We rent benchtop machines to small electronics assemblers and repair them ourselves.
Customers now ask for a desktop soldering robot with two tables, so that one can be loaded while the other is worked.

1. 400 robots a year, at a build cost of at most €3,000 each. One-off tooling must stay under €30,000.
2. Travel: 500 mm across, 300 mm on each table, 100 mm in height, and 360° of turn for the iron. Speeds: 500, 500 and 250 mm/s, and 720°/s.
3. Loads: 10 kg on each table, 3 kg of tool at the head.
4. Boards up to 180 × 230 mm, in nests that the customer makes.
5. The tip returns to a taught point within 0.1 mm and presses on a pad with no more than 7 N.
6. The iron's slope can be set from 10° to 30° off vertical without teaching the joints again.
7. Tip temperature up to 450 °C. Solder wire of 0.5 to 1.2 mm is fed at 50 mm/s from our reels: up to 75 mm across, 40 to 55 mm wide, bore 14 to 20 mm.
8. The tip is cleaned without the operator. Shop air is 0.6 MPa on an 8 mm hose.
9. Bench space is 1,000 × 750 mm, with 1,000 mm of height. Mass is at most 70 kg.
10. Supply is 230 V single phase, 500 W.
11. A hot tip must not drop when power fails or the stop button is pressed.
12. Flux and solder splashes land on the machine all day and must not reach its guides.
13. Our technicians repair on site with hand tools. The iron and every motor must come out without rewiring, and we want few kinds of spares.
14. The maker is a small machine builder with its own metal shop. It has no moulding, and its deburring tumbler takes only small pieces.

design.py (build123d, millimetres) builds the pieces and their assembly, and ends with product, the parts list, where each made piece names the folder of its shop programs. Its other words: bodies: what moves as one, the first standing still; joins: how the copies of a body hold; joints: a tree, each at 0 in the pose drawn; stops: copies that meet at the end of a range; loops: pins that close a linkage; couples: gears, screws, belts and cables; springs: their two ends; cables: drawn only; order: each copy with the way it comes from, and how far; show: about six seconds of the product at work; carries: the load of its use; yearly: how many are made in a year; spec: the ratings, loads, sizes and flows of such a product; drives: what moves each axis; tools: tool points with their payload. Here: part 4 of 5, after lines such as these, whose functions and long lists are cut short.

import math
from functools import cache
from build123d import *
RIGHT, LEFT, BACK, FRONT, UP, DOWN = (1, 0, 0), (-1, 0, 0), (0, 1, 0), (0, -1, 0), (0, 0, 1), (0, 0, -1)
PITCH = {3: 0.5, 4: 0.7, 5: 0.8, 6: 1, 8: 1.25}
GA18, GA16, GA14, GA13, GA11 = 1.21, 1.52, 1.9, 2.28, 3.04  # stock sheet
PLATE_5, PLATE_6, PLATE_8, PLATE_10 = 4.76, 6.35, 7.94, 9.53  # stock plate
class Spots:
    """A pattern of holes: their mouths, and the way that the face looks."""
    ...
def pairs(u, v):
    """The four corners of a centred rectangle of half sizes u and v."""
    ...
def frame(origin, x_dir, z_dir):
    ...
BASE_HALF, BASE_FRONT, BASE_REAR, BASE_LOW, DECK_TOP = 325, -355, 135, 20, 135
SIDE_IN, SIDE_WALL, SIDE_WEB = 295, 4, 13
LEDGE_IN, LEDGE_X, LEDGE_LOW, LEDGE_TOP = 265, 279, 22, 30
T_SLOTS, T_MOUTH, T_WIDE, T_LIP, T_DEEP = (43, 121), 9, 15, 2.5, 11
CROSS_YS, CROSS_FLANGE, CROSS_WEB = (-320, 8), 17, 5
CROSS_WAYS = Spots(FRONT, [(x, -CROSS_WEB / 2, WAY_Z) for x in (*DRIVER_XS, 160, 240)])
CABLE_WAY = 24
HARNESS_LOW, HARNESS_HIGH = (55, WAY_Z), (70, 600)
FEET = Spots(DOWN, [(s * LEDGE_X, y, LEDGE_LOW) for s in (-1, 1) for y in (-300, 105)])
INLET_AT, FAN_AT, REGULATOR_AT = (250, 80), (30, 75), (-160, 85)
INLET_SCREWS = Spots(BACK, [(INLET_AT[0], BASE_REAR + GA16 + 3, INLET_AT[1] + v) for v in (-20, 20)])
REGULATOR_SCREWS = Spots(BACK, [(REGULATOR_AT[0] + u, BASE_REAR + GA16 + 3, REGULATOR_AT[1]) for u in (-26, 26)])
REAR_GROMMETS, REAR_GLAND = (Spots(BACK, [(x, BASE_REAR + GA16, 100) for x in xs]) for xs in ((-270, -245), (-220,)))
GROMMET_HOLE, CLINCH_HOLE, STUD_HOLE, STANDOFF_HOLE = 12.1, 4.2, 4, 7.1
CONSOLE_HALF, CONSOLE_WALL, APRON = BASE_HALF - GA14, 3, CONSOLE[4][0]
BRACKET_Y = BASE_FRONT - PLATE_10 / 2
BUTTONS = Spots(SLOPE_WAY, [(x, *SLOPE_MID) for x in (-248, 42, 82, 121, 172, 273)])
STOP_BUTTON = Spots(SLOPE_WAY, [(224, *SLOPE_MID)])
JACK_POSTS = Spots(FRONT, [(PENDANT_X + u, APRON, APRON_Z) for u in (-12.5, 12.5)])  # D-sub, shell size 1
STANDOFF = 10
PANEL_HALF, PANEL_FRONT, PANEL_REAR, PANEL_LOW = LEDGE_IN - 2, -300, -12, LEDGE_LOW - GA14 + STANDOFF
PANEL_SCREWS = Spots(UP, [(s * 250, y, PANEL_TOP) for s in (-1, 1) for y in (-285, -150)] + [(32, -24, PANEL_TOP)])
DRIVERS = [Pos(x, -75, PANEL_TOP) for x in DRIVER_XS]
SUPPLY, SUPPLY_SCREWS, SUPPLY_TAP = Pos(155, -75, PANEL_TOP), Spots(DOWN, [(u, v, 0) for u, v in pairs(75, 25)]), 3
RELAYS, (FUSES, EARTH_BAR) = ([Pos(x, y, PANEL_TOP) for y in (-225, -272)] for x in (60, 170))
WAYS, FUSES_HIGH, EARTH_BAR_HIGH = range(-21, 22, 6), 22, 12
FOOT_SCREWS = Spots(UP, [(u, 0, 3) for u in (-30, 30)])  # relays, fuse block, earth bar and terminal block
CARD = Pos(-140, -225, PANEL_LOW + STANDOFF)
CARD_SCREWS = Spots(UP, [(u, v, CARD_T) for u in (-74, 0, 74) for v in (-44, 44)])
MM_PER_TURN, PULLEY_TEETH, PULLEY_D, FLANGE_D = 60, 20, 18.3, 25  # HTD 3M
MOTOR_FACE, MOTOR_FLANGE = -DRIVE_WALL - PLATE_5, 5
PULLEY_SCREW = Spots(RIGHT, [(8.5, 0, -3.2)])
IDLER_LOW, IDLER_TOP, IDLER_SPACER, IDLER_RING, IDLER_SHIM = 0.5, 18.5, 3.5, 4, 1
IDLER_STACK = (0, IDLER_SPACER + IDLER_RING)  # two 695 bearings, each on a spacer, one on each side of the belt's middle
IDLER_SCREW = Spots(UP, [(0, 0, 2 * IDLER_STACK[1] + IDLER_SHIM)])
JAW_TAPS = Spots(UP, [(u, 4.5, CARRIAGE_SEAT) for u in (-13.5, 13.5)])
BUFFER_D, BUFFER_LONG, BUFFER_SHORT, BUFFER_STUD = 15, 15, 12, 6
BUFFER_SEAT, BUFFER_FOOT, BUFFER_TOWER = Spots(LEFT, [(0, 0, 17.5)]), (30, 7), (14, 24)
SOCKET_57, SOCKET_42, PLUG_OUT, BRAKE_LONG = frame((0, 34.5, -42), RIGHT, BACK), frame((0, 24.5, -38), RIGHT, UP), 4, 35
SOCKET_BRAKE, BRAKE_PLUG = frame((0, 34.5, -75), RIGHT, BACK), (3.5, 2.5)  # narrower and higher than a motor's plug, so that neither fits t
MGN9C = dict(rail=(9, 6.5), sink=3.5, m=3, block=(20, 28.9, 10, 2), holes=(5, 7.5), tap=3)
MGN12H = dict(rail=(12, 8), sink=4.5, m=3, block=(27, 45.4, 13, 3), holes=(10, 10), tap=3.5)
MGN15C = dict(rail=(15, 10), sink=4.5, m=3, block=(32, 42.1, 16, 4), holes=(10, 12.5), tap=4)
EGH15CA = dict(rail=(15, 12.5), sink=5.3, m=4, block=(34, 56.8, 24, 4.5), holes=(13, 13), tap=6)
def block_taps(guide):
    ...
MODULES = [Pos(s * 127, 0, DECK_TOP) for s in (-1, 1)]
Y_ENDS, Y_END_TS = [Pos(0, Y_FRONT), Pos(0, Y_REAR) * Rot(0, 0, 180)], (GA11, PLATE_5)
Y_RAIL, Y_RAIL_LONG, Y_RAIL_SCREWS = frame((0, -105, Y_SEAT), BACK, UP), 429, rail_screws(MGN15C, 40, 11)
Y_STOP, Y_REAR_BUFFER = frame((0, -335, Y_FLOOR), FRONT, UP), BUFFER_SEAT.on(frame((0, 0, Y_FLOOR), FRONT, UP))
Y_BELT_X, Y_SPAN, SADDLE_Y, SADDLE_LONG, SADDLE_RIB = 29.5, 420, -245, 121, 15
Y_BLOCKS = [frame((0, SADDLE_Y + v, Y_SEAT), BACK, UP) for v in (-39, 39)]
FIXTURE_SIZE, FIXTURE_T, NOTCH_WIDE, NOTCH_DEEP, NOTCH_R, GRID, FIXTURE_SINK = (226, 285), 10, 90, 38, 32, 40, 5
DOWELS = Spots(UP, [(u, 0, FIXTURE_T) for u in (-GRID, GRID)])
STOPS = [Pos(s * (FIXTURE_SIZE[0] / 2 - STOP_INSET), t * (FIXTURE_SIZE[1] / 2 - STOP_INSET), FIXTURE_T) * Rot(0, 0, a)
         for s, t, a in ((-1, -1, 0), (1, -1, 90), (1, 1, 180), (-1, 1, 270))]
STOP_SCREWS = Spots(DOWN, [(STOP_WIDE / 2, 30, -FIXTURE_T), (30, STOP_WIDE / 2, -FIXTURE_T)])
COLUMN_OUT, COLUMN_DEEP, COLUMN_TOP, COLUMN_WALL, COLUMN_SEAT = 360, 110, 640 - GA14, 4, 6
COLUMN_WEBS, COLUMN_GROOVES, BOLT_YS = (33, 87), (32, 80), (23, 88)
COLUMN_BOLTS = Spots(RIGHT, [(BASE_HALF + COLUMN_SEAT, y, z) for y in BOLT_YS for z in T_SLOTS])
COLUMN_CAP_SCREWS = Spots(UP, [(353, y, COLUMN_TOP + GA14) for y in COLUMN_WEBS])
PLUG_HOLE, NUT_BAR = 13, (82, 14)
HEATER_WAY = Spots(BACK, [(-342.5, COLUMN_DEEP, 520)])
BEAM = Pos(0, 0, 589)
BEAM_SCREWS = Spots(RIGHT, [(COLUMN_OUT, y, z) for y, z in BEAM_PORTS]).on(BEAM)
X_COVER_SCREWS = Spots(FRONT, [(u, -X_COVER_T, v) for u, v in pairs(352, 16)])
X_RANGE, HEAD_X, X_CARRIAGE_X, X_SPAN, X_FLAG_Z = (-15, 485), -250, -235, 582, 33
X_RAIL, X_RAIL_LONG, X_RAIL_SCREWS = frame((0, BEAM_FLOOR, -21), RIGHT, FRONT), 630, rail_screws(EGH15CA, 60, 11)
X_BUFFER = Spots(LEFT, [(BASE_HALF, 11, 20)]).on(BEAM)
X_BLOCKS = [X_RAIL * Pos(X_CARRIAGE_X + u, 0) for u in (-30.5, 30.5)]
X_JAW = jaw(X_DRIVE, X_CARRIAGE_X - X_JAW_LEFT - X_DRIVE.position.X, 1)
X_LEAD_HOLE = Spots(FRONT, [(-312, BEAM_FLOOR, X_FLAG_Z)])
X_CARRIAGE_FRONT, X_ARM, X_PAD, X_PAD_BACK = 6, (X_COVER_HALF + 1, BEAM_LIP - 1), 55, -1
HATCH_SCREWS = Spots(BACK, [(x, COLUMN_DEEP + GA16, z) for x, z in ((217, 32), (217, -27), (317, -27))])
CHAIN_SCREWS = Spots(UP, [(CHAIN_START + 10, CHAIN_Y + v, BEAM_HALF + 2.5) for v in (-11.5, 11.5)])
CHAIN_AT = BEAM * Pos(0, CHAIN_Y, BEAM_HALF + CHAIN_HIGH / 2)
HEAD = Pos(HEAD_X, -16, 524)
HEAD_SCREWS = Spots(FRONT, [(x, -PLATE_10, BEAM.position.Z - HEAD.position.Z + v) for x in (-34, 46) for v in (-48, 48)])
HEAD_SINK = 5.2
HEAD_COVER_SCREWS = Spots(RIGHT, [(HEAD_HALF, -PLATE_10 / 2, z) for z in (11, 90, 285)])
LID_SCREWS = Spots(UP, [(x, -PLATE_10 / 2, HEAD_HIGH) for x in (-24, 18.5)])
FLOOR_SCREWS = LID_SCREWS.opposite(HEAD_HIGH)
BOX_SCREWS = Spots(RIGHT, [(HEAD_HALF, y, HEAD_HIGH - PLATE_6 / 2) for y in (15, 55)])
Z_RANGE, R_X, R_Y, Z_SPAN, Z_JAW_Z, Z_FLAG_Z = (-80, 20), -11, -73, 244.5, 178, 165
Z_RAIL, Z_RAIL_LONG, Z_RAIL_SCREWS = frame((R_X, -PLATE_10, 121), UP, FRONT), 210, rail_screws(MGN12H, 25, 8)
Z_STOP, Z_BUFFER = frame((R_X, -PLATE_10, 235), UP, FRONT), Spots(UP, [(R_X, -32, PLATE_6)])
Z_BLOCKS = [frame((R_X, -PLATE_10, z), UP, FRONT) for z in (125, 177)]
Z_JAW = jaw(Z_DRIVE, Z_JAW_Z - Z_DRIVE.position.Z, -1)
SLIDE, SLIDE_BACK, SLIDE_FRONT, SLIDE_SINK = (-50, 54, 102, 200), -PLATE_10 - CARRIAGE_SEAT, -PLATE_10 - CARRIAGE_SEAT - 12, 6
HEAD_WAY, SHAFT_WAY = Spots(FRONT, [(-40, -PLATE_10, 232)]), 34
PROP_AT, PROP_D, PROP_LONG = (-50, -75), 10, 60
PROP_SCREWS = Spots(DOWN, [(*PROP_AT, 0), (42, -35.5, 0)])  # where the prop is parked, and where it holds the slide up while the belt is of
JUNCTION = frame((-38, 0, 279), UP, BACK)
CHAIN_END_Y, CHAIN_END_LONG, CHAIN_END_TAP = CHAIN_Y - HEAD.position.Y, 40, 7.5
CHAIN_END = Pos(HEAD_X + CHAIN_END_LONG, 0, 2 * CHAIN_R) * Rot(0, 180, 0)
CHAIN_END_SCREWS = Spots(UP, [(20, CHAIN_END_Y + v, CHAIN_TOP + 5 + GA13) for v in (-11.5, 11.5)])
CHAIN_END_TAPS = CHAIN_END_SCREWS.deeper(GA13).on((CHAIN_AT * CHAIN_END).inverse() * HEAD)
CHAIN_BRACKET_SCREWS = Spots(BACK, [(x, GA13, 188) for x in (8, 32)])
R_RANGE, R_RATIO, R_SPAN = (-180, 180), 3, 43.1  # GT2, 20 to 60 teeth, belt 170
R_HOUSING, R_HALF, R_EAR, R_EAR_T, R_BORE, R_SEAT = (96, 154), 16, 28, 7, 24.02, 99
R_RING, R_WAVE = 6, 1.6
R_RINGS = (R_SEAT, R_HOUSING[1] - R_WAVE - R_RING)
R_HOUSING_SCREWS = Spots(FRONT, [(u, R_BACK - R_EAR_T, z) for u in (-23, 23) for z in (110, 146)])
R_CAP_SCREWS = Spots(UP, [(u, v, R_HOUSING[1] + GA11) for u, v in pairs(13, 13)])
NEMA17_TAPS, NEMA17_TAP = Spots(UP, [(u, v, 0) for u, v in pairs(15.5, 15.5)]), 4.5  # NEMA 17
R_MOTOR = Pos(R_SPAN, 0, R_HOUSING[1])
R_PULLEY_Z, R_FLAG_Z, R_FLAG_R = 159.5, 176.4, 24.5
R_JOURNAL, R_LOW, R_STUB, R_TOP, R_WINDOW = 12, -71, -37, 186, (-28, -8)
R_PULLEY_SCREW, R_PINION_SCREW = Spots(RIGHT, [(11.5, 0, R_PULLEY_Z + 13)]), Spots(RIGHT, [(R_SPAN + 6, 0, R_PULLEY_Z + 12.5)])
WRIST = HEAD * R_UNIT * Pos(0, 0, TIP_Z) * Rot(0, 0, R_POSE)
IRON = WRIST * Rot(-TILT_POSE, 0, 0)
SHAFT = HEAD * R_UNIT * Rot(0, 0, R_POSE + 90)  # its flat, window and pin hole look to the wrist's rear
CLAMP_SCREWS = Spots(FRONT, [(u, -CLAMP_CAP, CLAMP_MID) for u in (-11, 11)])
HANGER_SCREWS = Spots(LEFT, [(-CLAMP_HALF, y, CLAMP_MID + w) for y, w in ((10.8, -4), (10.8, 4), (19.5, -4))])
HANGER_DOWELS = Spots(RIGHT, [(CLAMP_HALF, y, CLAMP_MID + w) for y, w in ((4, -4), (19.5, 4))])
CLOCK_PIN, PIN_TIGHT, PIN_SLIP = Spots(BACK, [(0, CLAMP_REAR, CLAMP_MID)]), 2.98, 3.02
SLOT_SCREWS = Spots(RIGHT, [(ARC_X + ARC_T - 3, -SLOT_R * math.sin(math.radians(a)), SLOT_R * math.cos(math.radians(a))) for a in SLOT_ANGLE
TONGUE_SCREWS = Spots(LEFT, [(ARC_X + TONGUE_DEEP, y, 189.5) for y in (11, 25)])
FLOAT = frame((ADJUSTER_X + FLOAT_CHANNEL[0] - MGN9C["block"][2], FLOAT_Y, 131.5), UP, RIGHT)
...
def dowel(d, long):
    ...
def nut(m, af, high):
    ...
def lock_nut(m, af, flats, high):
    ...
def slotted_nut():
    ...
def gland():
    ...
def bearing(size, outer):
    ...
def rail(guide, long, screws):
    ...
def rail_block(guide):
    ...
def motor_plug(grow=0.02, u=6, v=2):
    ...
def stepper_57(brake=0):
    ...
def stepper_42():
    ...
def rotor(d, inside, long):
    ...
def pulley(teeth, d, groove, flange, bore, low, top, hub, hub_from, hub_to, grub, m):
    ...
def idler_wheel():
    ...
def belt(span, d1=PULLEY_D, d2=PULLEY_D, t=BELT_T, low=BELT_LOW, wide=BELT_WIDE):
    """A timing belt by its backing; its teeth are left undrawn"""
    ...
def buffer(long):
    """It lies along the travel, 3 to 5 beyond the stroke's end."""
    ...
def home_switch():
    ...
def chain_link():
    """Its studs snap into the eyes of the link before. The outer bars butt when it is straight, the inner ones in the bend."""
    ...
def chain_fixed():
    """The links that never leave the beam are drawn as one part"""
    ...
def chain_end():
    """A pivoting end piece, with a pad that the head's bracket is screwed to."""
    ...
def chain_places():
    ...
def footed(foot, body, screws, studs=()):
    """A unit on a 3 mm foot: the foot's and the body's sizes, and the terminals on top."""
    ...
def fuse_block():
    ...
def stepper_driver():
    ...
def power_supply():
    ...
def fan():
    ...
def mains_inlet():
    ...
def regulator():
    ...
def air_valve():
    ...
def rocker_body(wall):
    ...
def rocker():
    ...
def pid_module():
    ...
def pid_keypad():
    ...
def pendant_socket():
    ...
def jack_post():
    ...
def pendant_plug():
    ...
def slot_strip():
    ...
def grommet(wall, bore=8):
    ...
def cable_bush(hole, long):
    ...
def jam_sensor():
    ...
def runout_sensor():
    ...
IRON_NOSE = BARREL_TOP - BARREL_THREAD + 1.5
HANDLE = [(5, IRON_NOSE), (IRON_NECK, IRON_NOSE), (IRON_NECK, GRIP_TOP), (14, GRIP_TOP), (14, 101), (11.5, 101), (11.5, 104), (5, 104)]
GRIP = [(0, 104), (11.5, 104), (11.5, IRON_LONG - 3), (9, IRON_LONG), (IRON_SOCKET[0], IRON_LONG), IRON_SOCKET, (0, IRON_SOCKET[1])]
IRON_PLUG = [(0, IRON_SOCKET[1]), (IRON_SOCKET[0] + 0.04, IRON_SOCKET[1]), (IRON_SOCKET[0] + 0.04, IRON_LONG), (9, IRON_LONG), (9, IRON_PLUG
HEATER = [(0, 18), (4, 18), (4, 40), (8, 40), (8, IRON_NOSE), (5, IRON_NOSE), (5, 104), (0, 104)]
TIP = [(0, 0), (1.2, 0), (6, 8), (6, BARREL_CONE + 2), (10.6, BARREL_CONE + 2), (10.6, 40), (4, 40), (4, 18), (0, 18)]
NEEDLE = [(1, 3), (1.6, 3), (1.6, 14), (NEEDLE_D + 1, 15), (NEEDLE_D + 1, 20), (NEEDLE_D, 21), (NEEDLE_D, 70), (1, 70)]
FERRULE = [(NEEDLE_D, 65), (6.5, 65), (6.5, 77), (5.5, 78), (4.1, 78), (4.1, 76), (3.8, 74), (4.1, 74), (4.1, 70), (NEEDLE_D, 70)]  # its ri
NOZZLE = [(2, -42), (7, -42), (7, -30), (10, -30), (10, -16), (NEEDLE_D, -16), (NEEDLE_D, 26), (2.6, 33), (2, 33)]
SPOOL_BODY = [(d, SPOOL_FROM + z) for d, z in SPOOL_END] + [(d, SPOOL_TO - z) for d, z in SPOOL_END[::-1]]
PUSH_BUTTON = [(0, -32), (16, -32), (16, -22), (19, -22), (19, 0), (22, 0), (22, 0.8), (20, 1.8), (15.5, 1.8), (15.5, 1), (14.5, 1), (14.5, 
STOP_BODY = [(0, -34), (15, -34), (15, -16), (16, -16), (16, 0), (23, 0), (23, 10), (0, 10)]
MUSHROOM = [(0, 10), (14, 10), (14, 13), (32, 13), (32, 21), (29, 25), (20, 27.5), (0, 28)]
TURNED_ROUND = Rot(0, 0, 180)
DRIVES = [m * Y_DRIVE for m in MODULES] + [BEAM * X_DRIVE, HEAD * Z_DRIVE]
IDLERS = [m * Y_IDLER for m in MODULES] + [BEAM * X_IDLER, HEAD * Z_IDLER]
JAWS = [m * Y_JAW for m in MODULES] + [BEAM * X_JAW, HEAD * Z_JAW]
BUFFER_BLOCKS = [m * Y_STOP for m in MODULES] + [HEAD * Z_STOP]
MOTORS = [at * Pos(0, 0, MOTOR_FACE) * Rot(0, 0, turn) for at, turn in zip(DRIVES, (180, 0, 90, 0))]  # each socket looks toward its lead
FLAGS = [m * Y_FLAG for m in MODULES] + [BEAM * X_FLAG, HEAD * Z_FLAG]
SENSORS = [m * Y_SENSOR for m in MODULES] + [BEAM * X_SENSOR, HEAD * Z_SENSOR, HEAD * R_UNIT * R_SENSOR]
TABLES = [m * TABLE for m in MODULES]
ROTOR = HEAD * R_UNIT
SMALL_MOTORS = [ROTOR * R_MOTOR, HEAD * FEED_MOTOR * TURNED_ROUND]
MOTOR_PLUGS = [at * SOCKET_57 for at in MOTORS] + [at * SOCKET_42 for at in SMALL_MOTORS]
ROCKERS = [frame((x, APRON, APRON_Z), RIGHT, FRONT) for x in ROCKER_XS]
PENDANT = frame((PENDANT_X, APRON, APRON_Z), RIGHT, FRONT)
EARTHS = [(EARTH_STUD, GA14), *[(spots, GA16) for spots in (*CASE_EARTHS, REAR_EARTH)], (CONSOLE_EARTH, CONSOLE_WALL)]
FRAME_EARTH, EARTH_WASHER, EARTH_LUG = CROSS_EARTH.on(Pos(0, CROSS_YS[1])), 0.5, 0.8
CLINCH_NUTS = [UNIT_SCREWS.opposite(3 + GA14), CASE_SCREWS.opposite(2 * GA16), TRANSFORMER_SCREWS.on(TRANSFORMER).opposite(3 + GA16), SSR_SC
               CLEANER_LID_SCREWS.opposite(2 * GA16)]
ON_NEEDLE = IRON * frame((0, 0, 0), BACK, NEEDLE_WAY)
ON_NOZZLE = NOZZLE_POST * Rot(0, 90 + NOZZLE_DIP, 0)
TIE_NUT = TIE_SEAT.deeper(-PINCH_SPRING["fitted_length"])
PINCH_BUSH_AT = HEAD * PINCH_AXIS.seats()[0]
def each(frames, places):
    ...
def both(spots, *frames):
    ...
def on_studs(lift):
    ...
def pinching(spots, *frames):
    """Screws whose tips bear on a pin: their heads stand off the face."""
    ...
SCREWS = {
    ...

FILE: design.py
    "Stop screw": (SUNK, 3, 16, STOP_SCREWS.seats(*each(TABLES, STOPS))),
    "Column bolt": (SERRATED, 6, 16, both(COLUMN_BOLTS)),
    "Beam screw": (BUTTON, 4, 45, both(BEAM_SCREWS)),
    "Column cap screw": (BUTTON, 3, 8, both(COLUMN_CAP_SCREWS)),
    "X cover screw": (BUTTON, 4, 10, X_COVER_SCREWS.seats(BEAM)),
    "X rail screw": (CAP, 4, 16, X_RAIL_SCREWS.seats(BEAM * X_RAIL)),
    "X block screw": (SUNK, 4, 12, level(block_taps(EGH15CA).on(*X_BLOCKS), y=X_CARRIAGE_FRONT).seats(BEAM)),
    "Jaw screw": (SUNK, 3, 20, level(JAW_TAPS.on(X_JAW), y=X_CARRIAGE_FRONT).seats(BEAM) + level(JAW_TAPS.on(Z_JAW), y=SLIDE_FRONT).seats(HEAD)),
    "Hatch screw": (BUTTON, 3, 6, HATCH_SCREWS.seats(BEAM)),
    "Chain screw": (BUTTON, 4, 8, CHAIN_SCREWS.seats(BEAM)),
    "Chain end screw": (BUTTON, 4, 8, CHAIN_END_SCREWS.seats(HEAD)),
    "Chain bracket screw": (BUTTON, 4, 10, CHAIN_BRACKET_SCREWS.seats(HEAD)),
    "Head screw": (CAP, 5, 16, HEAD_SCREWS.deeper(HEAD_SINK).seats(HEAD)),
    "Head cover screw": (BUTTON, 3, 6, both(HEAD_COVER_SCREWS, HEAD) + both(BOX_SCREWS, HEAD)),
    "Lid screw": (SUNK, 4, 12, LID_SCREWS.seats(HEAD) + FLOOR_SCREWS.seats(HEAD) + PROP_SCREWS.seats(HEAD)[:1]),
    "Junction screw": (BUTTON, 3, 8, FOOT_SCREWS.seats(HEAD * JUNCTION)),
    "Z rail screw": (CAP, 3, 10, Z_RAIL_SCREWS.seats(HEAD * Z_RAIL)),
    "Z block screw": (CAP, 3, 16, level(block_taps(MGN12H).on(*Z_BLOCKS), y=SLIDE_FRONT + SLIDE_SINK).seats(HEAD)),
    "R housing screw": (BUTTON, 4, 16, R_HOUSING_SCREWS.seats(ROTOR)),
    "R plate screw": (BUTTON, 3, 8, R_CAP_SCREWS.seats(ROTOR)),
    "R motor screw": (BUTTON, 3, 6, NEMA17_TAPS.deeper(-GA11).seats(ROTOR * R_MOTOR)),
    "R pulley screw": (GRUB, 4, 6, R_PULLEY_SCREW.seats(SHAFT)),
    "R pinion screw": (GRUB, 3, 4, R_PINION_SCREW.seats(ROTOR)),
    "Clamp screw": (CAP, 3, 16, CLAMP_SCREWS.seats(WRIST)),
    "Hanger screw": (CAP, 3, 40, HANGER_SCREWS.seats(WRIST)),
    "Slot screw": (CAP, 4, 12, SLOT_SCREWS.seats(WRIST)),
    "Tongue screw": (SUNK, 4, 8, TONGUE_SCREWS.seats(IRON)),
    "Post screw": (BUTTON, 3, 6, POST_SCREWS.seats(IRON)),

    "Float rail screw": (CAP, 3, 8, FLOAT_RAIL_SCREWS.seats(IRON * FLOAT)),
    "Float stop screw": (CAP, 3, 25, FLOAT_STOP_SCREWS.seats(IRON)),
    "Float screw": (CAP, 3, 35, FLOAT_SCREW.seats(IRON)),
    "Iron clamp screw": (SEMS, 4, 20, GRIP_SCREWS.seats(IRON)),
    "Iron pinch screw": (CAP, 3, 20, PINCH_SCREW.seats(IRON)),
    "Needle screw": (CAP, 3, 6, [s for spots in (ROD_SCREW, *LINK_SCREWS) for s in pinching(spots, IRON)] + pinching(axis((0, 0, SWIVEL_HEAD[2])), IRON * SWIVEL)),
    "Arm screw": (CAP, 4, 16, ARM_SCREWS.seats(*each([HEAD], ARMS))),
    "Feeder plate screw": (SUNK, 4, 12, FEEDER_PLATE_SCREWS.seats(*each([HEAD], ARMS))),
    "Cheek screw": (CAP, 3, 12, CHEEK_SCREWS.seats(HEAD)),
    "Feeder cover screw": (BUTTON, 3, 6, FEEDER_COVER_SCREWS.seats(HEAD) + SOCKET_PLATE_SCREWS.seats(HEAD)),
    "Feed motor screw": (SUNK, 3, 10, NEMA17_TAPS.deeper(-PLATE_6).seats(HEAD * FEED_MOTOR)),
    "Roller screw": (GRUB, 3, 4, ROLLER_SCREW.seats(HEAD)),
    "Pinch axle": (BUTTON, 3, 16, level(PINCH_AXIS, x=WIRE_X + 2).seats(HEAD)),
    "Pivot screw": (BUTTON, 3, 12, PIVOT_AXIS.deeper(-PIVOT_LONG).seats(HEAD)),
    "Tie screw": (THREADED, 3, 45, TIE_SCREW.seats(HEAD)),
    "Outlet screw": (CAP, 3, 25, OUTLET_SCREWS.seats(HEAD)),
    "Outlet set screw": (GRUB, 3, 3, OUTLET_SET_SCREW.seats(HEAD)),
    "Runout screw": (BUTTON, 3, 8, RUNOUT_SCREW.seats(HEAD)),
    "Spindle screw": (CAP, 5, 16, axis((0, 0, -PLATE_6), DOWN).seats(HEAD * SPOOL)),
    "Case screw": (BUTTON, 3, 6, CASE_SCREWS.seats()),
    "Transformer screw": (BUTTON, 3, 6, TRANSFORMER_SCREWS.seats(TRANSFORMER) + SSR_SCREWS.seats(SSR)),
    "Strap bolt": (CAP, 4, 50, STRAP_BOLTS.seats()),
    "Cleaner screw": (CAP, 4, 8, CLEANER_SCREWS.seats()),
    "Cleaner lid screw": (BUTTON, 3, 6, CLEANER_LID_SCREWS.seats()),
    "Valve screw": (BUTTON, 3, 6, VALVE_SCREWS.deeper(-GA16).seats(VALVE)),
    "Holder screw": (CAP, 3, 40, HOLDER_SCREWS.seats()),
    "Nozzle screw": (CAP, 3, 6, pinching(HOLDER_SET_SCREW) + pinching(axis((0, 0, SWIVEL_HEAD[2] + 0.25)), NOZZLE_POST)),
    "Knob screw": (BUTTON, 4, 8, TRAY_KNOB.opposite(GA18).seats()),
}


def placed(piece, places):
    return [at * piece for at in places]


def screws(name):
    return placed(screw(*SCREWS[name][:3]), SCREWS[name][3])


if __name__ == "__main__":
    assembly = Compound(children=[
        make_right_side(),  # Right side-1
        make_left_side(),  # Left side-1
        *placed(make_cross_member(), [Pos(0, y) for y in CROSS_YS]),  # Cross member
        make_deck(),  # Deck-1
        make_bottom_panel(),  # Bottom panel-1
        make_electrical_panel(),  # Electrical panel-1
        make_rear_panel(),  # Rear panel-1
        make_console(),  # Console-1
        *placed(make_console_cap(), [Pos(BASE_HALF, 0), Pos(-CONSOLE_HALF, 0)]),  # Console cap
        *placed(make_console_bracket(), [Pos(), Pos(0, 2 * BRACKET_Y) * TURNED_ROUND]),  # Console bracket
        *placed(make_nut_bar(), [Pos(s * (BASE_HALF - T_LIP), sum(BOLT_YS) / 2, z) * Rot(0, 90 - 90 * s, 0) for s in (1, -1) for z in T_SLOTS]),  # Nut bar
        *placed(slot_strip(), [Pos(s * BASE_HALF, BASE_FRONT, z) * Rot(0, 90 - 90 * s, 0) for s in (1, -1) for z in T_SLOTS]),  # Slot strip
        *placed(lathed((0, -8), (8, -8), (8, 0), (30, 0), (26, LEDGE_LOW), (0, LEDGE_LOW)), FEET.seats()),  # Foot
        CARD * make_controller_card(),  # Controller card-1
        *placed(ring(3, CLINCH_HOLE, 0, STANDOFF), level(CARD_SCREWS.on(CARD), z=PANEL_LOW).seats()),  # Standoff
        *placed(ring(4, STANDOFF_HOLE, 0, STANDOFF), level(PANEL_SCREWS, z=PANEL_LOW - STANDOFF).seats()),  # Panel standoff
        *placed(stepper_driver(), DRIVERS),  # Stepper driver
        SUPPLY * power_supply(),  # Power supply-1
        *placed(footed((69, 34), (50, 34, 47), FOOT_SCREWS, [(u, v) for u in (-16, 0, 16) for v in (-9, 9)]), RELAYS),  # Power relay
        FUSES * fuse_block(),  # Fuse block-1
        EARTH_BAR * footed((70, 12), (52, 10, EARTH_BAR_HIGH), FOOT_SCREWS, [(u, 0) for u in WAYS]),  # Earth bar-1
        HEAD * JUNCTION * footed((70, 30), (52, 30, 22), FOOT_SCREWS, [(u, v) for u in WAYS for v in (-8, 8)]),  # Terminal block-1
        *placed(lathed((0, 0), (4, 0), (4, 11.5), (3.1, 12), (0, 12)), [s for spots, _ in EARTHS for s in spots.seats()]),  # Earth stud
        *placed(ring(4.3, 8, 0, EARTH_WASHER), on_studs(0) + FRAME_EARTH.seats()),  # Earth washer
        *placed(ring(4.3, 9, 0, EARTH_LUG), on_studs(EARTH_WASHER) + FRAME_EARTH.deeper(-EARTH_WASHER).seats()),  # Earth lug
        *placed(lock_nut(4, 7, 3.2, 5), on_studs(EARTH_WASHER + EARTH_LUG)),  # Earth nut
        frame((FAN_AT[0], BASE_REAR, FAN_AT[1]), RIGHT, BACK) * fan(),  # Fan-1
        frame((INLET_AT[0], BASE_REAR + GA16, INLET_AT[1]), LEFT, BACK) * mains_inlet(),  # Mains inlet-1
        frame((REGULATOR_AT[0], BASE_REAR + GA16, REGULATOR_AT[1]), LEFT, BACK) * regulator(),  # Air regulator-1
        *placed(lock_nut(3, 5.5, 2.4, 4), INLET_SCREWS.opposite(3 + GA16).seats() + REGULATOR_SCREWS.opposite(3 + GA16).seats()),  # Inlet nut
        *placed(grommet(GA16), REAR_GROMMETS.seats() + CASE_GROMMET.seats()),  # Grommet
        *placed(grommet(GA16, 4), AIR_WAY.seats()),  # Tube grommet
        *placed(gland(), REAR_GLAND.seats() + CASE_GLANDS.seats()),  # Gland
        *placed(nut(12, 18, 6), REAR_GLAND.opposite(GA16).seats() + CASE_GLANDS.opposite(GA16).seats()),  # Gland nut
        *placed(grommet(COLUMN_WALL), HEATER_WAY.seats()),  # Column grommet
        *placed(cable_bush(CABLE_WAY, 5), CROSS_WAYS.seats(*[Pos(0, y) for y in CROSS_YS]) + axis((-BASE_HALF, *HARNESS_HIGH), RIGHT).seats() + HEAD_WAY.seats(HEAD)),  # Large bush
        *placed(cable_bush(CABLE_WAY, 36), axis((-SIDE_IN, *HARNESS_LOW), RIGHT).seats()),  # Long bush
        *placed(cable_bush(GROMMET_HOLE, 10), X_LEAD_HOLE.seats(BEAM)),  # Beam bush
        *placed(cable_bush(GROMMET_HOLE, PLATE_6), FEEDER_WAYS.seats(HEAD) + DECK_BUSHES.seats()),  # Small bush
        *placed(lathed(*PUSH_BUTTON), BUTTONS.seats()),  # Push button
        *placed(nut(19, 22, 3), BUTTONS.opposite(CONSOLE_WALL).seats()),  # Button nut
        *placed(lathed(*STOP_BODY), STOP_BUTTON.seats()),  # Stop switch
        *placed(lathed(*MUSHROOM), STOP_BUTTON.seats()),  # Stop mushroom
        *placed(nut(16, 19, 4), STOP_BUTTON.opposite(CONSOLE_WALL).seats()),  # Stop nut
        *placed(rocker_body(CONSOLE_WALL), ROCKERS),  # Rocker switch
        ROCKERS[0] * rocker(),  # Green rocker-1
        ROCKERS[1] * rocker(),  # Red rocker-1
        PENDANT * pendant_socket(),  # Pendant socket-1
        *placed(jack_post(), JACK_POSTS.seats()),  # Jack post
        PENDANT * pendant_plug(),  # Pendant plug-1
        *placed(make_motor_mount(), DRIVES),  # Motor mount
        *placed(stepper_57(), MOTORS[:3]),  # Axis motor
        *placed(rotor(8, 50.35, 30), each(DRIVES[:3], [Pos(0, 0, MOTOR_FACE)])),  # Axis rotor
        MOTORS[3] * stepper_57(BRAKE_LONG),  # Brake motor-1
        MOTORS[3] * rotor(8, 50.35, 30),  # Brake rotor-1
        MOTORS[3] * SOCKET_BRAKE * motor_plug(0.02, *BRAKE_PLUG),  # Brake plug-1
        *placed(motor_plug(), MOTOR_PLUGS),  # Motor plug
        *placed(pulley(PULLEY_TEETH, PULLEY_D, 1.9, FLANGE_D, 8, IDLER_LOW + 1, IDLER_TOP - 1, 18, -7, IDLER_LOW, PULLEY_SCREW, 4), DRIVES),  # Drive pulley
        *placed(idler_wheel(), IDLERS),  # Idler wheel
        *placed(make_idler_spacer(), each(IDLERS, [Pos(0, 0, z) for z in IDLER_STACK])),  # Idler spacer
        *placed(bearing("695", False), each(IDLERS, [Pos(0, 0, IDLER_SPACER + z) for z in IDLER_STACK])),  # Idler inner ring
        *placed(bearing("695", True), each(IDLERS, [Pos(0, 0, IDLER_SPACER + z) for z in IDLER_STACK])),  # Idler outer ring
        *placed(ring(5.1, 7.5, -IDLER_SHIM, 0), IDLER_SCREW.seats(*IDLERS)),  # Idler shim
        *placed(belt(Y_SPAN), IDLERS[:2]),  # Y belt
        IDLERS[2] * belt(X_SPAN),  # X belt-1
        IDLERS[3] * belt(Z_SPAN),  # Z belt-1
        *placed(make_belt_jaw(), JAWS),  # Belt jaw
        *placed(make_belt_plate(), JAWS),  # Belt plate
        *placed(make_home_flag(), FLAGS),  # Home flag
        *placed(home_switch(), SENSORS),  # Home switch
        *placed(make_buffer_block(), BUFFER_BLOCKS),  # Buffer block
        *placed(buffer(BUFFER_LONG), each(MODULES, BUFFER_SEAT.seats(Y_STOP) + Y_REAR_BUFFER.seats(Y_ENDS[1]))),  # Buffer
        *placed(buffer(BUFFER_SHORT), both(X_BUFFER) + BUFFER_SEAT.seats(HEAD * Z_STOP) + Z_BUFFER.seats(HEAD)),  # Short buffer
        *placed(make_y_body(), MODULES),  # Y body
        *placed(make_y_cover(), MODULES),  # Y cover
        *placed(make_y_end_plate(), each(MODULES, Y_ENDS[:1])),  # Y end plate
        *placed(make_y_rear_plate(), each(MODULES, Y_ENDS[1:])),  # Y rear plate
        *placed(rail(MGN15C, Y_RAIL_LONG, Y_RAIL_SCREWS), each(MODULES, [Y_RAIL])),  # Y rail
        *placed(rail_block(MGN15C), each(MODULES, Y_BLOCKS)),  # Y block
        *placed(make_y_saddle(), MODULES),  # Y saddle
        *placed(make_table(), TABLES),  # Table
        *placed(dowel(4, 12), DOWELS.deeper(FIXTURE_T + 7.5).seats(*TABLES)),  # Dowel
        *placed(make_fixture(), TABLES),  # Fixture
        *placed(make_corner_stop(), each(TABLES, STOPS)),  # Corner stop
        make_right_column(),  # Right column-1
        make_left_column(),  # Left column-1
        *placed(make_column_cap(), [Pos(0, 0, COLUMN_TOP + GA14), Pos(0, 0, COLUMN_TOP) * Rot(0, 180, 0)]),  # Column cap
        *placed(lathed((11, -5), (12.6, -5), (PLUG_HOLE + 0.3, -4), (PLUG_HOLE + 0.3, -0.6), (0, -0.6), (0, -1.8), (11, -1.8)), both(level(COLUMN_BOLTS, x=COLUMN_OUT))),  # Hole plug
        BEAM * make_beam(),  # Beam-1
        BEAM * make_x_cover(),  # X cover-1
        BEAM * make_motor_hatch(),  # Motor hatch-1
        BEAM * X_RAIL * rail(EGH15CA, X_RAIL_LONG, X_RAIL_SCREWS),  # X rail-1
        *placed(rail_block(EGH15CA), each([BEAM], X_BLOCKS)),  # X block
        BEAM * make_x_carriage(),  # X carriage-1
        CHAIN_AT * chain_fixed(),  # Cable chain-1
        *placed(chain_link(), chain_places()),  # Chain link
        CHAIN_AT * CHAIN_END * chain_end(),  # Chain end-1
        HEAD * make_chain_bracket(),  # Chain bracket-1
        HEAD * make_back_plate(),  # Back plate-1
        HEAD * make_head_cover(),  # Head cover-1
        HEAD * make_head_lid(),  # Head lid-1
        HEAD * make_head_floor(),  # Head floor-1
        HEAD * Pos(*PROP_AT, PLATE_6) * make_slide_prop(),  # Slide prop-1
        HEAD * make_motor_box(),  # Motor box-1
        HEAD * Z_RAIL * rail(MGN12H, Z_RAIL_LONG, Z_RAIL_SCREWS),  # Z rail-1
        *placed(rail_block(MGN12H), each([HEAD], Z_BLOCKS)),  # Z block
        HEAD * make_z_slide(),  # Z slide-1
        ROTOR * make_r_housing(),  # R housing-1
        ROTOR * make_r_motor_plate(),  # R motor plate-1
        SHAFT * make_r_shaft(),  # R shaft-1
        ROTOR * make_r_inner_sleeve(),  # R inner sleeve-1
        ROTOR * make_r_spacer(),  # R spacer-1
        SHAFT * make_r_flag(),  # R flag-1
        *placed(bearing("6901", False), [ROTOR * Pos(0, 0, z) for z in R_RINGS]),  # R inner ring
        *placed(bearing("6901", True), [ROTOR * Pos(0, 0, z) for z in R_RINGS]),  # R outer ring
        ROTOR * Pos(0, 0, R_HOUSING[1]) * ring(20.3, 23.8, -R_WAVE, 0),  # R wave spring-1
        ROTOR * Pos(0, 0, R_FLAG_Z + GA18) * slotted_nut(),  # R nut-1
        SHAFT * pulley(60, 37.7, 1.1, 43, R_JOURNAL, R_PULLEY_Z + 1, R_PULLEY_Z + 8, 25, R_PULLEY_Z + 9, R_FLAG_Z, R_PULLEY_SCREW, 4),  # R pulley-1
        ROTOR * Pos(R_SPAN, 0) * pulley(20, 12.2, 1.1, 16, 5, R_PULLEY_Z + 1, R_PULLEY_Z + 8, 13, R_PULLEY_Z + 9, R_PULLEY_Z + 16, R_PINION_SCREW, 3),  # R pinion-1
        ROTOR * belt(R_SPAN, 37.7, 12.2, 0.65, R_PULLEY_Z + 1.5, 6),  # R belt-1
        *placed(stepper_42(), SMALL_MOTORS),  # Small motor
        *placed(rotor(5, 41.95, 24), [ROTOR * R_MOTOR, HEAD * FEED_MOTOR]),  # Small rotor
        WRIST * make_shaft_clamp(),  # Shaft clamp-1
        WRIST * make_clamp_cap(),  # Clamp cap-1
        WRIST * make_hanger(),  # Hanger-1
        *placed(dowel(3, 12), HANGER_DOWELS.deeper(6.5).seats(WRIST) + level(CLOCK_PIN, y=3.5).seats(WRIST)),  # Wrist dowel
        IRON * make_arc(),  # Arc-1
        IRON * make_adjusting_plate(),  # Adjusting plate-1
        IRON * make_iron_post(),  # Iron post-1
        IRON * FLOAT * rail(MGN9C, FLOAT_RAIL_LONG, FLOAT_RAIL_SCREWS),  # Float rail-1
        IRON * FLOAT * rail_block(MGN9C),  # Float block-1
        IRON * make_float_stop(),  # Float stop-1
        *placed(make_float_spring(), level(FLOAT_SCREW, z=IRON_POST[3] - FLOAT_POCKET).seats(IRON)),  # Float spring
        IRON * make_iron_clamp(),  # Iron clamp-1
        IRON * lathed(*HANDLE),  # Iron handle-1
        IRON * lathed(*GRIP),  # Iron grip-1
        IRON * lathed(*IRON_PLUG),  # Iron plug-1
        IRON * lathed(*HEATER),  # Heater-1
        IRON * lathed(*TIP),  # Tip-1
        IRON * make_barrel(),  # Barrel-1
        IRON * Pos(*ROD_AT) * make_needle_rod(),  # Needle rod-1
        IRON * make_needle_link(),  # Needle link-1
        IRON * SWIVEL * make_needle_swivel(),  # Needle swivel-1
        ON_NEEDLE * lathed(*NEEDLE),  # Needle-1
        ON_NEEDLE * lathed(*FERRULE),  # Tube ferrule-1
        HEAD * make_feeder_plate(),  # Feeder plate-1
        *placed(make_feeder_arm(), each([HEAD], ARMS)),  # Feeder arm
        HEAD * make_inner_cheek(),  # Inner cheek-1
        HEAD * make_outer_cheek(),  # Outer cheek-1
        HEAD * make_feeder_cover(),  # Feeder cover-1
        HEAD * FEED_MOTOR * make_feed_roller(),  # Feed roller-1
        HEAD * make_pinch_lever(),  # Pinch lever-1
        HEAD * make_release_tab(),  # Release tab-1
        PINCH_BUSH_AT * make_pinch_bush(),  # Pinch bush-1
        PINCH_BUSH_AT * Pos(0, 0, PINCH_SEAT) * bearing("695", False),  # Pinch inner ring-1
        PINCH_BUSH_AT * Pos(0, 0, PINCH_SEAT) * bearing("695", True),  # Pinch roller-1
        *placed(make_pivot_bush(), PIVOT_AXIS.seats(HEAD)),  # Pivot bush
        *placed(make_pinch_spring(), TIE_SEAT.seats(HEAD)),  # Pinch spring
        *placed(ring(3.2, 7, 0, 0.5), TIE_NUT.seats(HEAD)),  # Tie washer
        *placed(lock_nut(3, 5.5, 2.4, 4), TIE_NUT.deeper(-0.5).seats(HEAD)),  # Tie nut
        *placed(make_guide_post(), [HEAD * frame(q, UP, RIGHT) for q in GUIDE_POSTS.points]),  # Guide post
        *placed(lathed((3, 0), (6, 0), (6, 3.9), (12, 3.9), (12, 6.9), (3, 6.9)), GUIDE_POSTS.deeper(-GUIDE_LONG).seats(HEAD)),  # Knurled nut
        HEAD * make_outlet_block(),  # Outlet block-1
        HEAD * Pos(WIRE_X, WIRE_Y) * jam_sensor(),  # Jam sensor-1
        HEAD * runout_sensor(),  # Runout sensor-1
        HEAD * make_socket_plate(),  # Socket plate-1
        *placed(lathed((0, -12), (7.6, -12), (8.1, -GA16 - 3), (9, -GA16), (8.1, -GA16), (8.1, 0), (11, 0), (11, 2), (6, 2), (6, -4), (0, -4)), FEEDER_SOCKET.seats(HEAD)),  # Sensor socket
        HEAD * SPOOL * make_spool_spindle(),  # Spool spindle-1
        HEAD * SPOOL * lathed(*SPOOL_BODY),  # Spool-1
        HEAD * SPOOL * ring(26, COIL_D, SPOOL_FROM + 2.5, SPOOL_TO - 2.5),  # Solder coil-1
        HEAD * SPOOL * make_spool_collar(),  # Spool collar-1
        HEAD * SPOOL * Pos(0, 0, SPRING_SEAT) * make_spool_spring(),  # Spool spring-1
        HEAD * SPOOL * Pos(0, 0, SPOOL_NUT) * lock_nut(8, 13, 6.8, 9.2),  # Spool nut-1
        make_controller_chassis(),  # Controller chassis-1
        make_controller_cover(),  # Controller cover-1
        make_strap_plate(),  # Strap plate-1
        *placed(make_strap_bar(), [Pos(CASE[1] - GA16, 0, z) for z in STRAP_LEVELS]),  # Strap bar
        *placed(lathed((3, -0.9), (CLINCH_HOLE, -0.9), (CLINCH_HOLE, 0), (6.3, 0), (6.3, 1.5), (3, 1.5)), [s for spots in CLINCH_NUTS for s in spots.seats()]),  # Clinch nut

        PID * pid_module(),  # PID module-1
        PID * pid_keypad(),  # PID keypad-1
        HEATER_ROCKER * rocker_body(GA16),  # Heater switch-1
        HEATER_ROCKER * rocker(),  # Heater rocker-1
        TRANSFORMER * footed((92, 82), (96, 58, 80), TRANSFORMER_SCREWS),  # Heater transformer-1
        SSR * footed((58, 44), (40, 44, 25), SSR_SCREWS, pairs(13, 14)),  # Solid state relay-1
        make_cleaner_box(),  # Cleaner box-1
        make_cleaner_lid(),  # Cleaner lid-1
        make_dross_tray(),  # Dross tray-1
        *placed(lathed((4, 0), (10, 0), (10, 9), (18, 12), (18, 17), (15, 19), (0, 19), (0, 9), (4, 9)), TRAY_KNOB.seats()),  # Tray knob
        VALVE * air_valve(),  # Air valve-1
        make_nozzle_holder(),  # Nozzle holder-1
        *placed(lock_nut(3, 5.5, 2.4, 4), level(HOLDER_SCREWS, y=CLEANER[2]).opposite(GA16).seats()),  # Holder nut
        NOZZLE_POST * make_nozzle_post(),  # Nozzle post-1
        ON_NOZZLE * lathed(*NOZZLE),  # Air nozzle-1
        *screws("Cross screw"),  # Cross screw
        *screws("Earth screw"),  # Earth screw
        *screws("Panel screw"),  # Panel screw
        *screws("Bottom screw"),  # Bottom screw
        *screws("Rear screw"),  # Rear screw
        *screws("Unit screw"),  # Unit screw
        *screws("Supply screw"),  # Supply screw
        *screws("Fan screw"),  # Fan screw
        *screws("Inlet screw"),  # Inlet screw
        *screws("Bracket screw"),  # Bracket screw
        *screws("Console screw"),  # Console screw
        *screws("End cap screw"),  # End cap screw
        *screws("Deck screw"),  # Deck screw
        *screws("Motor screw"),  # Motor screw
        *screws("Mount screw"),  # Mount screw
        *screws("Pulley screw"),  # Pulley screw
        *screws("Idler screw"),  # Idler screw
        *screws("Belt screw"),  # Belt screw
        *screws("Buffer screw"),  # Buffer screw
        *screws("Flag screw"),  # Flag screw
        *screws("Switch screw"),  # Switch screw
        *screws("Y body screw"),  # Y body screw
        *screws("Y rail screw"),  # Y rail screw
        *screws("Y block screw"),  # Y block screw
        *screws("Y jaw screw"),  # Y jaw screw
        *screws("Y end screw"),  # Y end screw
        *screws("Table screw"),  # Table screw
        *screws("Fixture screw"),  # Fixture screw
        *screws("Stop screw"),  # Stop screw
        *screws("Column bolt"),  # Column bolt
        *screws("Beam screw"),  # Beam screw
        *screws("Column cap screw"),  # Column cap screw
        *screws("X cover screw"),  # X cover screw
        *screws("X rail screw"),  # X rail screw
        *screws("X block screw"),  # X block screw
        *screws("Jaw screw"),  # Jaw screw
        *screws("Hatch screw"),  # Hatch screw
        *screws("Chain screw"),  # Chain screw
        *screws("Chain end screw"),  # Chain end screw
        *screws("Chain bracket screw"),  # Chain bracket screw
        *screws("Head screw"),  # Head screw
        *screws("Head cover screw"),  # Head cover screw
        *screws("Lid screw"),  # Lid screw
        *screws("Junction screw"),  # Junction screw
        *screws("Z rail screw"),  # Z rail screw
        *screws("Z block screw"),  # Z block screw
        *screws("R housing screw"),  # R housing screw
        *screws("R plate screw"),  # R plate screw
        *screws("R motor screw"),  # R motor screw
        *screws("R pulley screw"),  # R pulley screw
        *screws("R pinion screw"),  # R pinion screw
        *screws("Clamp screw"),  # Clamp screw
        *screws("Hanger screw"),  # Hanger screw
        *screws("Slot screw"),  # Slot screw
        *screws("Tongue screw"),  # Tongue screw
        *screws("Post screw"),  # Post screw
        *screws("Float rail screw"),  # Float rail screw
        *screws("Float stop screw"),  # Float stop screw
        *screws("Float screw"),  # Float screw
        *screws("Iron clamp screw"),  # Iron clamp screw
        *screws("Iron pinch screw"),  # Iron pinch screw
        *screws("Needle screw"),  # Needle screw
        *screws("Arm screw"),  # Arm screw
        *screws("Feeder plate screw"),  # Feeder plate screw
        *screws("Cheek screw"),  # Cheek screw
        *screws("Feeder cover screw"),  # Feeder cover screw
        *screws("Feed motor screw"),  # Feed motor screw
        *screws("Roller screw"),  # Roller screw
        *screws("Pinch axle"),  # Pinch axle
        *screws("Pivot screw"),  # Pivot screw
        *screws("Tie screw"),  # Tie screw
        *screws("Outlet screw"),  # Outlet screw
        *screws("Outlet set screw"),  # Outlet set screw
        *screws("Runout screw"),  # Runout screw
        *screws("Spindle screw"),  # Spindle screw
        *screws("Case screw"),  # Case screw
        *screws("Transformer screw"),  # Transformer screw
        *screws("Strap bolt"),  # Strap bolt
        *screws("Cleaner screw"),  # Cleaner screw
        *screws("Cleaner lid screw"),  # Cleaner lid screw
        *screws("Valve screw"),  # Valve screw
        *screws("Holder screw"),  # Holder screw
        *screws("Nozzle screw"),  # Nozzle screw
        *screws("Knob screw"),  # Knob screw
    ])


# ---- The product
SILVER, BRUSHED, BLACK = "anodised aluminium", "brushed aluminium", "black paint"
EXTRUDED, MILLED, SHEET, STEEL = "aluminium 6063-T6", "aluminium 6061-T6", "aluminium 5052-H32", "steel DC01"
MADE = [
    (EXTRUDED, SILVER, ["Right side", "Left side", "Cross member", "Console", "Y body", "Y cover", "Y saddle", "Right column", "Left column", "Beam", "X cover"]),
    (SHEET, SILVER, ["Console cap", "Column cap", "Y end plate", "Y rear plate", "Motor hatch", "Chain bracket", "Motor box", "Strap plate"]),
    (SHEET, BRUSHED, ["Head cover", "Feeder cover"]),
    (SHEET, "polished aluminium", ["Deck"]),
    (MILLED, SILVER, ["Console bracket", "Motor mount", "Belt jaw", "Belt plate", "Buffer block", "Table", "X carriage", "Back plate", "Head lid", "Head floor", "Z slide", "R housing",
                      "R motor plate", "Shaft clamp", "Clamp cap", "Hanger", "Arc", "Adjusting plate", "Iron post", "Float stop", "Iron clamp", "Needle link", "Feeder plate",
                      "Feeder arm", "Inner cheek", "Outer cheek", "Outlet block", "Spool collar", "Nozzle holder"]),
    (STEEL, "zinc steel", ["Bottom panel", "Electrical panel", "Rear panel", "Home flag", "R flag", "Release tab"]),
    (STEEL, "light grey paint", ["Controller chassis"]),
    (STEEL, BLACK, ["Controller cover", "Cleaner box", "Cleaner lid", "Socket plate"]),
    ("mild steel S235", "zinc steel", ["Nut bar", "Strap bar", "Pinch lever"]),
    ("stainless steel 303", "stainless steel", ["Idler spacer", "R inner sleeve", "R spacer", "Barrel", "Needle rod", "Needle swivel", "Nozzle post",
                                                "Guide post", "Spool spindle", "Slide prop"]),
    ("stainless steel 304", "stainless steel", ["Dross tray"]),
    ("alloy steel 42CrMo4", "nickel", ["R shaft"]),
    ("case-hardening steel 16MnCr5", "steel", ["Feed roller"]),
    ("brass C360", "brass", ["Pinch bush", "Pivot bush"]),
    ("spring steel", "steel", ["Float spring", "Pinch spring", "Spool spring"]),
    ("phenolic laminate", "#b5480f plastic", ["Fixture", "Corner stop"]),
    ("FR4", "green", ["Controller card"]),
]


def bought(name, material, finish, grams=None, threads=()):
    return {"bought": name, "material": material, "finish": finish, **({"grams": grams} if grams else {}), **({"threads": list(threads)} if threads else {})}


def threads(spots, m, depth, male=False, pitch=None):
    return [{"male": male, "d": m, "pitch": pitch or PITCH[m], "from": list(p), "to": list(p - spots.way * depth)} for p in spots.points]


def bought_screw(standard, m, long):
    if standard not in (SEMS, THREADED, SERRATED):
        return {"bought": f"{standard} M{m}x{long}", "finish": "stainless steel"}
    free = long - SPRING_WASHER if standard == SEMS else long
    return bought(f"socket head cap screw M{m} x {long}, {standard}", "stainless steel", "stainless steel", None, threads(axis((0, 0, 0)), m, free, True))


def guide(name, size, rail_grams, block_grams):
    return bought(name, "steel", "steel", rail_grams), bought(name, "steel", "steel", block_grams, threads(block_taps(size), size["m"], size["tap"]))


ORIGIN = axis((0, 0, 0))
AXIS_MOTOR, SMALL_MOTOR = "stepper motor NEMA 23, 1.2 N m, 3 A, shaft 8 x 30", "stepper motor NEMA 17, 0.4 N m, 1.5 A"
BRAKE_MOTOR = AXIS_MOTOR + ", with spring-applied brake of 1 N m, 24 V 5 W"
STOP_SWITCH, ROCKER_SWITCH, HEATER_SWITCH = "emergency stop switch 16 mm, 2 NC, 5 A", "rocker switch KCD4, 2 poles, 250 V 16 A", "rocker switch KCD4, 2 poles, 250 V 16 A, for thin panels"
CHAIN, HANDPIECE, SOLDER, PID_UNIT = "cable chain 15 x 32, R 40, pitch 28", "soldering iron handpiece, 24 V 150 W with thermocouple", "solder wire 0.8 mm on its spool", "PID temperature controller 230 V with over-temperature cut-out"
BOUGHT = {
    "Slot strip": bought("T-slot cover strip 9 mm", "PVC", "light grey plastic"),
    "Foot": bought("rubber foot 30 x 22 with M8 stud", "rubber", "black rubber", 25, threads(ORIGIN, 8, 8, True)),
    "Standoff": {"bought": f"STANDOFF M3x{STANDOFF}"},
    "Panel standoff": {"bought": f"STANDOFF M4x{STANDOFF}"},
    "Stepper driver": bought("microstepping driver DM542, 20 to 50 V, 4.2 A peak", "aluminium", BLACK, 290),
    "Power supply": bought("power supply LRS-350-24, 230 V to 24 V 14.6 A", "aluminium", "aluminium", 760, threads(SUPPLY_SCREWS, 4, SUPPLY_TAP)),
    "Power relay": bought("power relay, 2 poles 250 V 25 A, coil 24 V", "PBT-GF30 V0", "black plastic", 95),
    "Fuse block": bought("fuse block for 8 blade fuses, two feeds and a 0 V bus, 32 V 30 A", "PA6 V0", "black plastic", 75),
    "Earth bar": bought("earth bar, 8 ways", "brass", "brass"),
    "Terminal block": bought("terminal block, 16 ways, 10 A", "PA6 V0", "grey plastic", 55),
    "Earth stud": {"bought": "STUD M4x12"},
    "Earth lug": bought("ring terminal M4", "copper", "tin"),
    "Earth washer": bought("toothed lock washer DIN 6798 A, M4", "steel", "zinc steel"),
    "Earth nut": {"bought": "ISO10511 M4"},
    "Fan": bought("fan 60 x 25, 24 V 2 W", "PBT-GF30 V0", "black plastic", 55, threads(Spots(UP, [(u, v, 0) for u, v in pairs(25, 25)]), 4, 25)),
    "Mains inlet": bought("IEC C14 inlet with filter and 6 A fuse, 250 V", "PA6 V0", "black plastic", 60),
    "Air regulator": bought("air filter regulator, 0.05 to 0.8 MPa, push-in ports", "aluminium", "grey paint", 220),
    "Grommet": bought("rubber grommet 12 x 8", "rubber", "black rubber"),
    "Tube grommet": bought("rubber grommet 12 x 4", "rubber", "black rubber"),
    "Gland": {"bought": "GLAND M12"},
    "Gland nut": {"bought": "ISO4035 M12x1.5"},
    "Column grommet": bought("rubber grommet 12 x 8 for a 4 mm wall", "rubber", "black rubber"),
    "Large bush": bought("rubber cable bush 24 x 5", "rubber", "black rubber"),
    "Long bush": bought("rubber cable bush 24 x 36", "rubber", "black rubber"),
    "Beam bush": bought("rubber cable bush 12 x 10", "rubber", "black rubber"),
    "Small bush": bought("rubber cable bush 12 x 6.4", "rubber", "black rubber"),
    "Tie washer": {"bought": "ISO7089 M3"},
    **{name: {"bought": "ISO10511 M3"} for name in ("Tie nut", "Holder nut", "Inlet nut")},
    "Push button": bought("metal push button 19 mm, 24 V 2 A", "stainless steel", "chrome", 24, threads(ORIGIN, 19, 22, True, 1)),
    "Button nut": bought("panel nut M19x1", "brass", "chrome", None, threads(axis((0, 0, 3)), 19, 3, False, 1)),
    "Stop switch": bought(STOP_SWITCH, "PA6", "yellow plastic", None, threads(ORIGIN, 16, 16, True, 1)),
    "Stop mushroom": bought(STOP_SWITCH, "PC", "#d0101a plastic"),
    "Stop nut": bought("panel nut M16x1", "PA6", "black plastic", None, threads(axis((0, 0, 4)), 16, 4, False, 1)),
    "Rocker switch": bought(ROCKER_SWITCH, "PA6 V0", "black plastic"),
    "Green rocker": bought(ROCKER_SWITCH, "PC", "#0a8a50 plastic"),
    "Red rocker": bought(ROCKER_SWITCH, "PC", "#c8141c plastic"),
    "Heater switch": bought(HEATER_SWITCH, "PA6 V0", "black plastic"),
    "Heater rocker": bought(HEATER_SWITCH, "PC", "#c8141c plastic"),
    "Pendant socket": bought("D-sub 9 panel socket", "PBT-GF30", "black plastic", None, threads(Spots(UP, [(u, 0, -CONSOLE_WALL) for u in (-12.5, 12.5)]), 3, 4)),
    "Jack post": bought("D-sub jack post M3, 3.5 high", "brass", "nickel", None, threads(ORIGIN, 3, 6.5, True)),
    "Pendant plug": bought("D-sub 9 program key", "PVC", "black plastic"),
    "Axis motor": bought(AXIS_MOTOR, "steel", BLACK, 680),
    "Axis rotor": bought(AXIS_MOTOR, "steel", "steel"),
    "Brake motor": bought(BRAKE_MOTOR, "steel", BLACK, 1050),
    "Brake rotor": bought(BRAKE_MOTOR, "steel", "steel"),
    "Motor plug": bought("keyed locking plug, 4 pins, 5 A", "PA6 V0", "white plastic"),
    "Brake plug": bought("keyed locking plug, 2 pins, 5 A", "PA6 V0", "white plastic"),
    "Small motor": bought(SMALL_MOTOR, "steel", BLACK, 350, threads(NEMA17_TAPS, 3, NEMA17_TAP)),
    "Small rotor": bought(SMALL_MOTOR, "steel", "steel"),
    "Drive pulley": bought("timing pulley HTD 3M, 20 teeth, 15 wide, bore 8", "aluminium", "aluminium", None, threads(level(PULLEY_SCREW, x=9), 4, 5)),
    "R pulley": bought("timing pulley GT2, 60 teeth, bore 12", "aluminium", "aluminium", None, threads(level(R_PULLEY_SCREW, x=12.5), 4, 6.5)),
    "R pinion": bought("timing pulley GT2, 20 teeth, bore 5", "aluminium", "aluminium", None, threads(level(R_PINION_SCREW, x=6.5), 3, 4)),
    "Idler wheel": bought("toothed idler HTD 3M, 20 teeth, 15 wide, bore 13", "aluminium", "aluminium"),
    "Idler shim": bought("shim washer 5 x 7.5 x 1", "steel", "steel"),
    **{f"{name} belt": bought(f"timing belt HTD 3M-{2 * span + MM_PER_TURN:.0f}-15, steel cord", "TPU", "black rubber") for name, span in (("Y", Y_SPAN), ("X", X_SPAN), ("Z", Z_SPAN))},
    "R belt": bought("timing belt GT2-170-6", "rubber", "black rubber"),
    **{name: {"bought": "BEARING 695"} for name in ("Idler inner ring", "Idler outer ring", "Pinch inner ring", "Pinch roller")},
    **{name: {"bought": "BEARING 6901"} for name in ("R inner ring", "R outer ring")},
    "R wave spring": bought("bearing preload wave washer for a 24 bore, 3.6 free, 67 N at 1.6", "spring steel", "steel"),
    "Home switch": bought("slotted optical sensor, 5 to 24 V, NPN", "PBT-GF30", "black plastic"),
    **{name: bought(f"rubber buffer {BUFFER_D} x {long} with M4 stud", "rubber", "black rubber", None, threads(ORIGIN, 4, BUFFER_STUD, True))
       for name, long in (("Buffer", BUFFER_LONG), ("Short buffer", BUFFER_SHORT))},
    **dict(zip(("Y rail", "Y block"), guide("linear guide MGN15C", MGN15C, 450, 59))),
    **dict(zip(("X rail", "X block"), guide("linear guide EGH15CA", EGH15CA, 780, 150))),
    **dict(zip(("Z rail", "Z block"), guide("linear guide MGN12H", MGN12H, 133, 54))),
    **dict(zip(("Float rail", "Float block"), guide("linear guide MGN9C", MGN9C, 21, 16))),
    "Dowel": {"bought": "ISO2338 4x12"},
    "Wrist dowel": {"bought": "ISO2338 3x12"},
    "Hole plug": bought("hole plug 13 mm", "TPE", "black plastic"),
    "Cable chain": bought(CHAIN, "PA6", "black plastic"),
    "Chain link": bought(CHAIN, "PA6", "black plastic"),
    "Chain end": bought(CHAIN, "PA6", "black plastic", None, threads(CHAIN_END_TAPS, 4, CHAIN_END_TAP)),
    "R nut": bought("self-locking bearing nut GUK M12x1", "steel", "zinc steel", None, threads(axis((0, 0, 7.6)), 12, 7.6, False, 1)),
    "Iron handle": bought(HANDPIECE, "stainless steel", "stainless steel", None, threads(axis((0, 0, IRON_NOSE), DOWN), IRON_NECK, BARREL_TOP - IRON_NOSE + 1, True, 1)),
    "Iron grip": bought(HANDPIECE, "PPS-GF40", "#3f74c4 plastic"),
    "Heater": bought(HANDPIECE, "stainless steel", "stainless steel"),
    "Iron plug": bought("keyed round plug, 5 pins, 7 A", "PA6 V0", "black plastic"),
    "Tip": bought("soldering tip, iron-plated copper, 1.2 mm", "copper", "nickel"),
    "Needle": bought("solder feed needle 4 mm, bore 1.0", "stainless steel", "stainless steel", None, threads(axis((0, 0, 70)), NEEDLE_D, 5, True, 0.5)),  # changed with the wire's size
    "Tube ferrule": bought("push-in fitting with grab ring for 4 mm tube, M4x0.5", "brass", "nickel", None, threads(axis((0, 0, 70)), NEEDLE_D, 5, False, 0.5)),
    "Knurled nut": {"bought": "DIN466 M3"},
    "Jam sensor": bought("in-line wire motion sensor, 24 V, with guide tube", "acetal (POM)", "white plastic"),
    "Runout sensor": bought("ring sensor for wire, 24 V, NPN", "PBT-GF30", "black plastic"),
    "Sensor socket": bought("M8 sensor socket, snap-in", "PA6", "white plastic"),
    "Spool": bought(SOLDER, "PS", "#109a48 plastic"),
    "Solder coil": bought(SOLDER, "tin", "tin", 500),
    "Spool nut": {"bought": "ISO7040 M8"},
    "Clinch nut": {"bought": "CLINCH M3"},
    "PID module": bought(PID_UNIT, "PC-ABS V0", "#202224 plastic", 220),
    "PID keypad": bought(PID_UNIT, "PC", "#a8acae plastic"),
    "Heater transformer": bought("transformer 230 V to 24 V 160 VA with thermal fuse and 8 A output fuse", "steel", "dark grey paint", 2400),
    "Solid state relay": bought("solid state relay 25 A", "PBT-GF30 V0", "black plastic", 100),
    "Tray knob": bought("knob 18 with M4 bush", "PA6", "black plastic", None, threads(axis((0, 0, 0), DOWN), 4, 9)),
    "Air valve": bought("solenoid air valve 2/2, 24 V 3 W", "aluminium", "dark grey paint", 110, threads(VALVE_SCREWS, 3, 6)),
    "Air nozzle": bought("air nozzle 4 mm with push-in fitting", "brass", "nickel"),
}
PIECES = {name: {"folder": name.lower().replace(" ", "_"), "material": material, "finish": finish} for material, finish, names in MADE for name in names}
PIECES |= BOUGHT | {name: bought_screw(*row[:3]) for name, row in SCREWS.items()}


def one(*names):
    return [f"{name}-1" for name in names]


def some(name, count, turn=0):
    """The copies of a piece, so many at a time."""
    return [f"{name}-{turn * count + i + 1}" for i in range(count)]


def every(*names):
    return [copy for name in names for copy in some(name, len(SCREWS[name][3]))]


STATORS, ROTORS = some("Axis motor", 3) + one("Brake motor"), some("Axis rotor", 3) + one("Brake rotor")


def drive_fixed(i):
    counts = {"Motor mount": 1, "Motor plug": 1, "Motor screw": 4, "Mount screw": 4, "Idler spacer": 2, "Idler inner ring": 2, "Idler shim": 1, "Idler screw": 1, "Home switch": 1, "Switch screw": 2}
    return [STATORS[i]] + [copy for name, count in counts.items() for copy in some(name, count, i)]


def drive_carried(i):
    return some("Belt jaw", 1, i) + some("Belt plate", 1, i) + some("Belt screw", 2, i) + some("Home flag", 1, i) + some("Flag screw", 2, i)


def table_copies(i):
    counts = {"Y block": 2, "Y saddle": 1, "Y block screw": 8, "Y jaw screw": 2, "Table": 1, "Table screw": 4, "Dowel": 2, "Fixture": 1, "Fixture screw": 4, "Corner stop": 4, "Stop screw": 8}
    return drive_carried(i) + [copy for name, count in counts.items() for copy in some(name, count, i)]


LINEAR = ("y1", "y2", "x", "z")
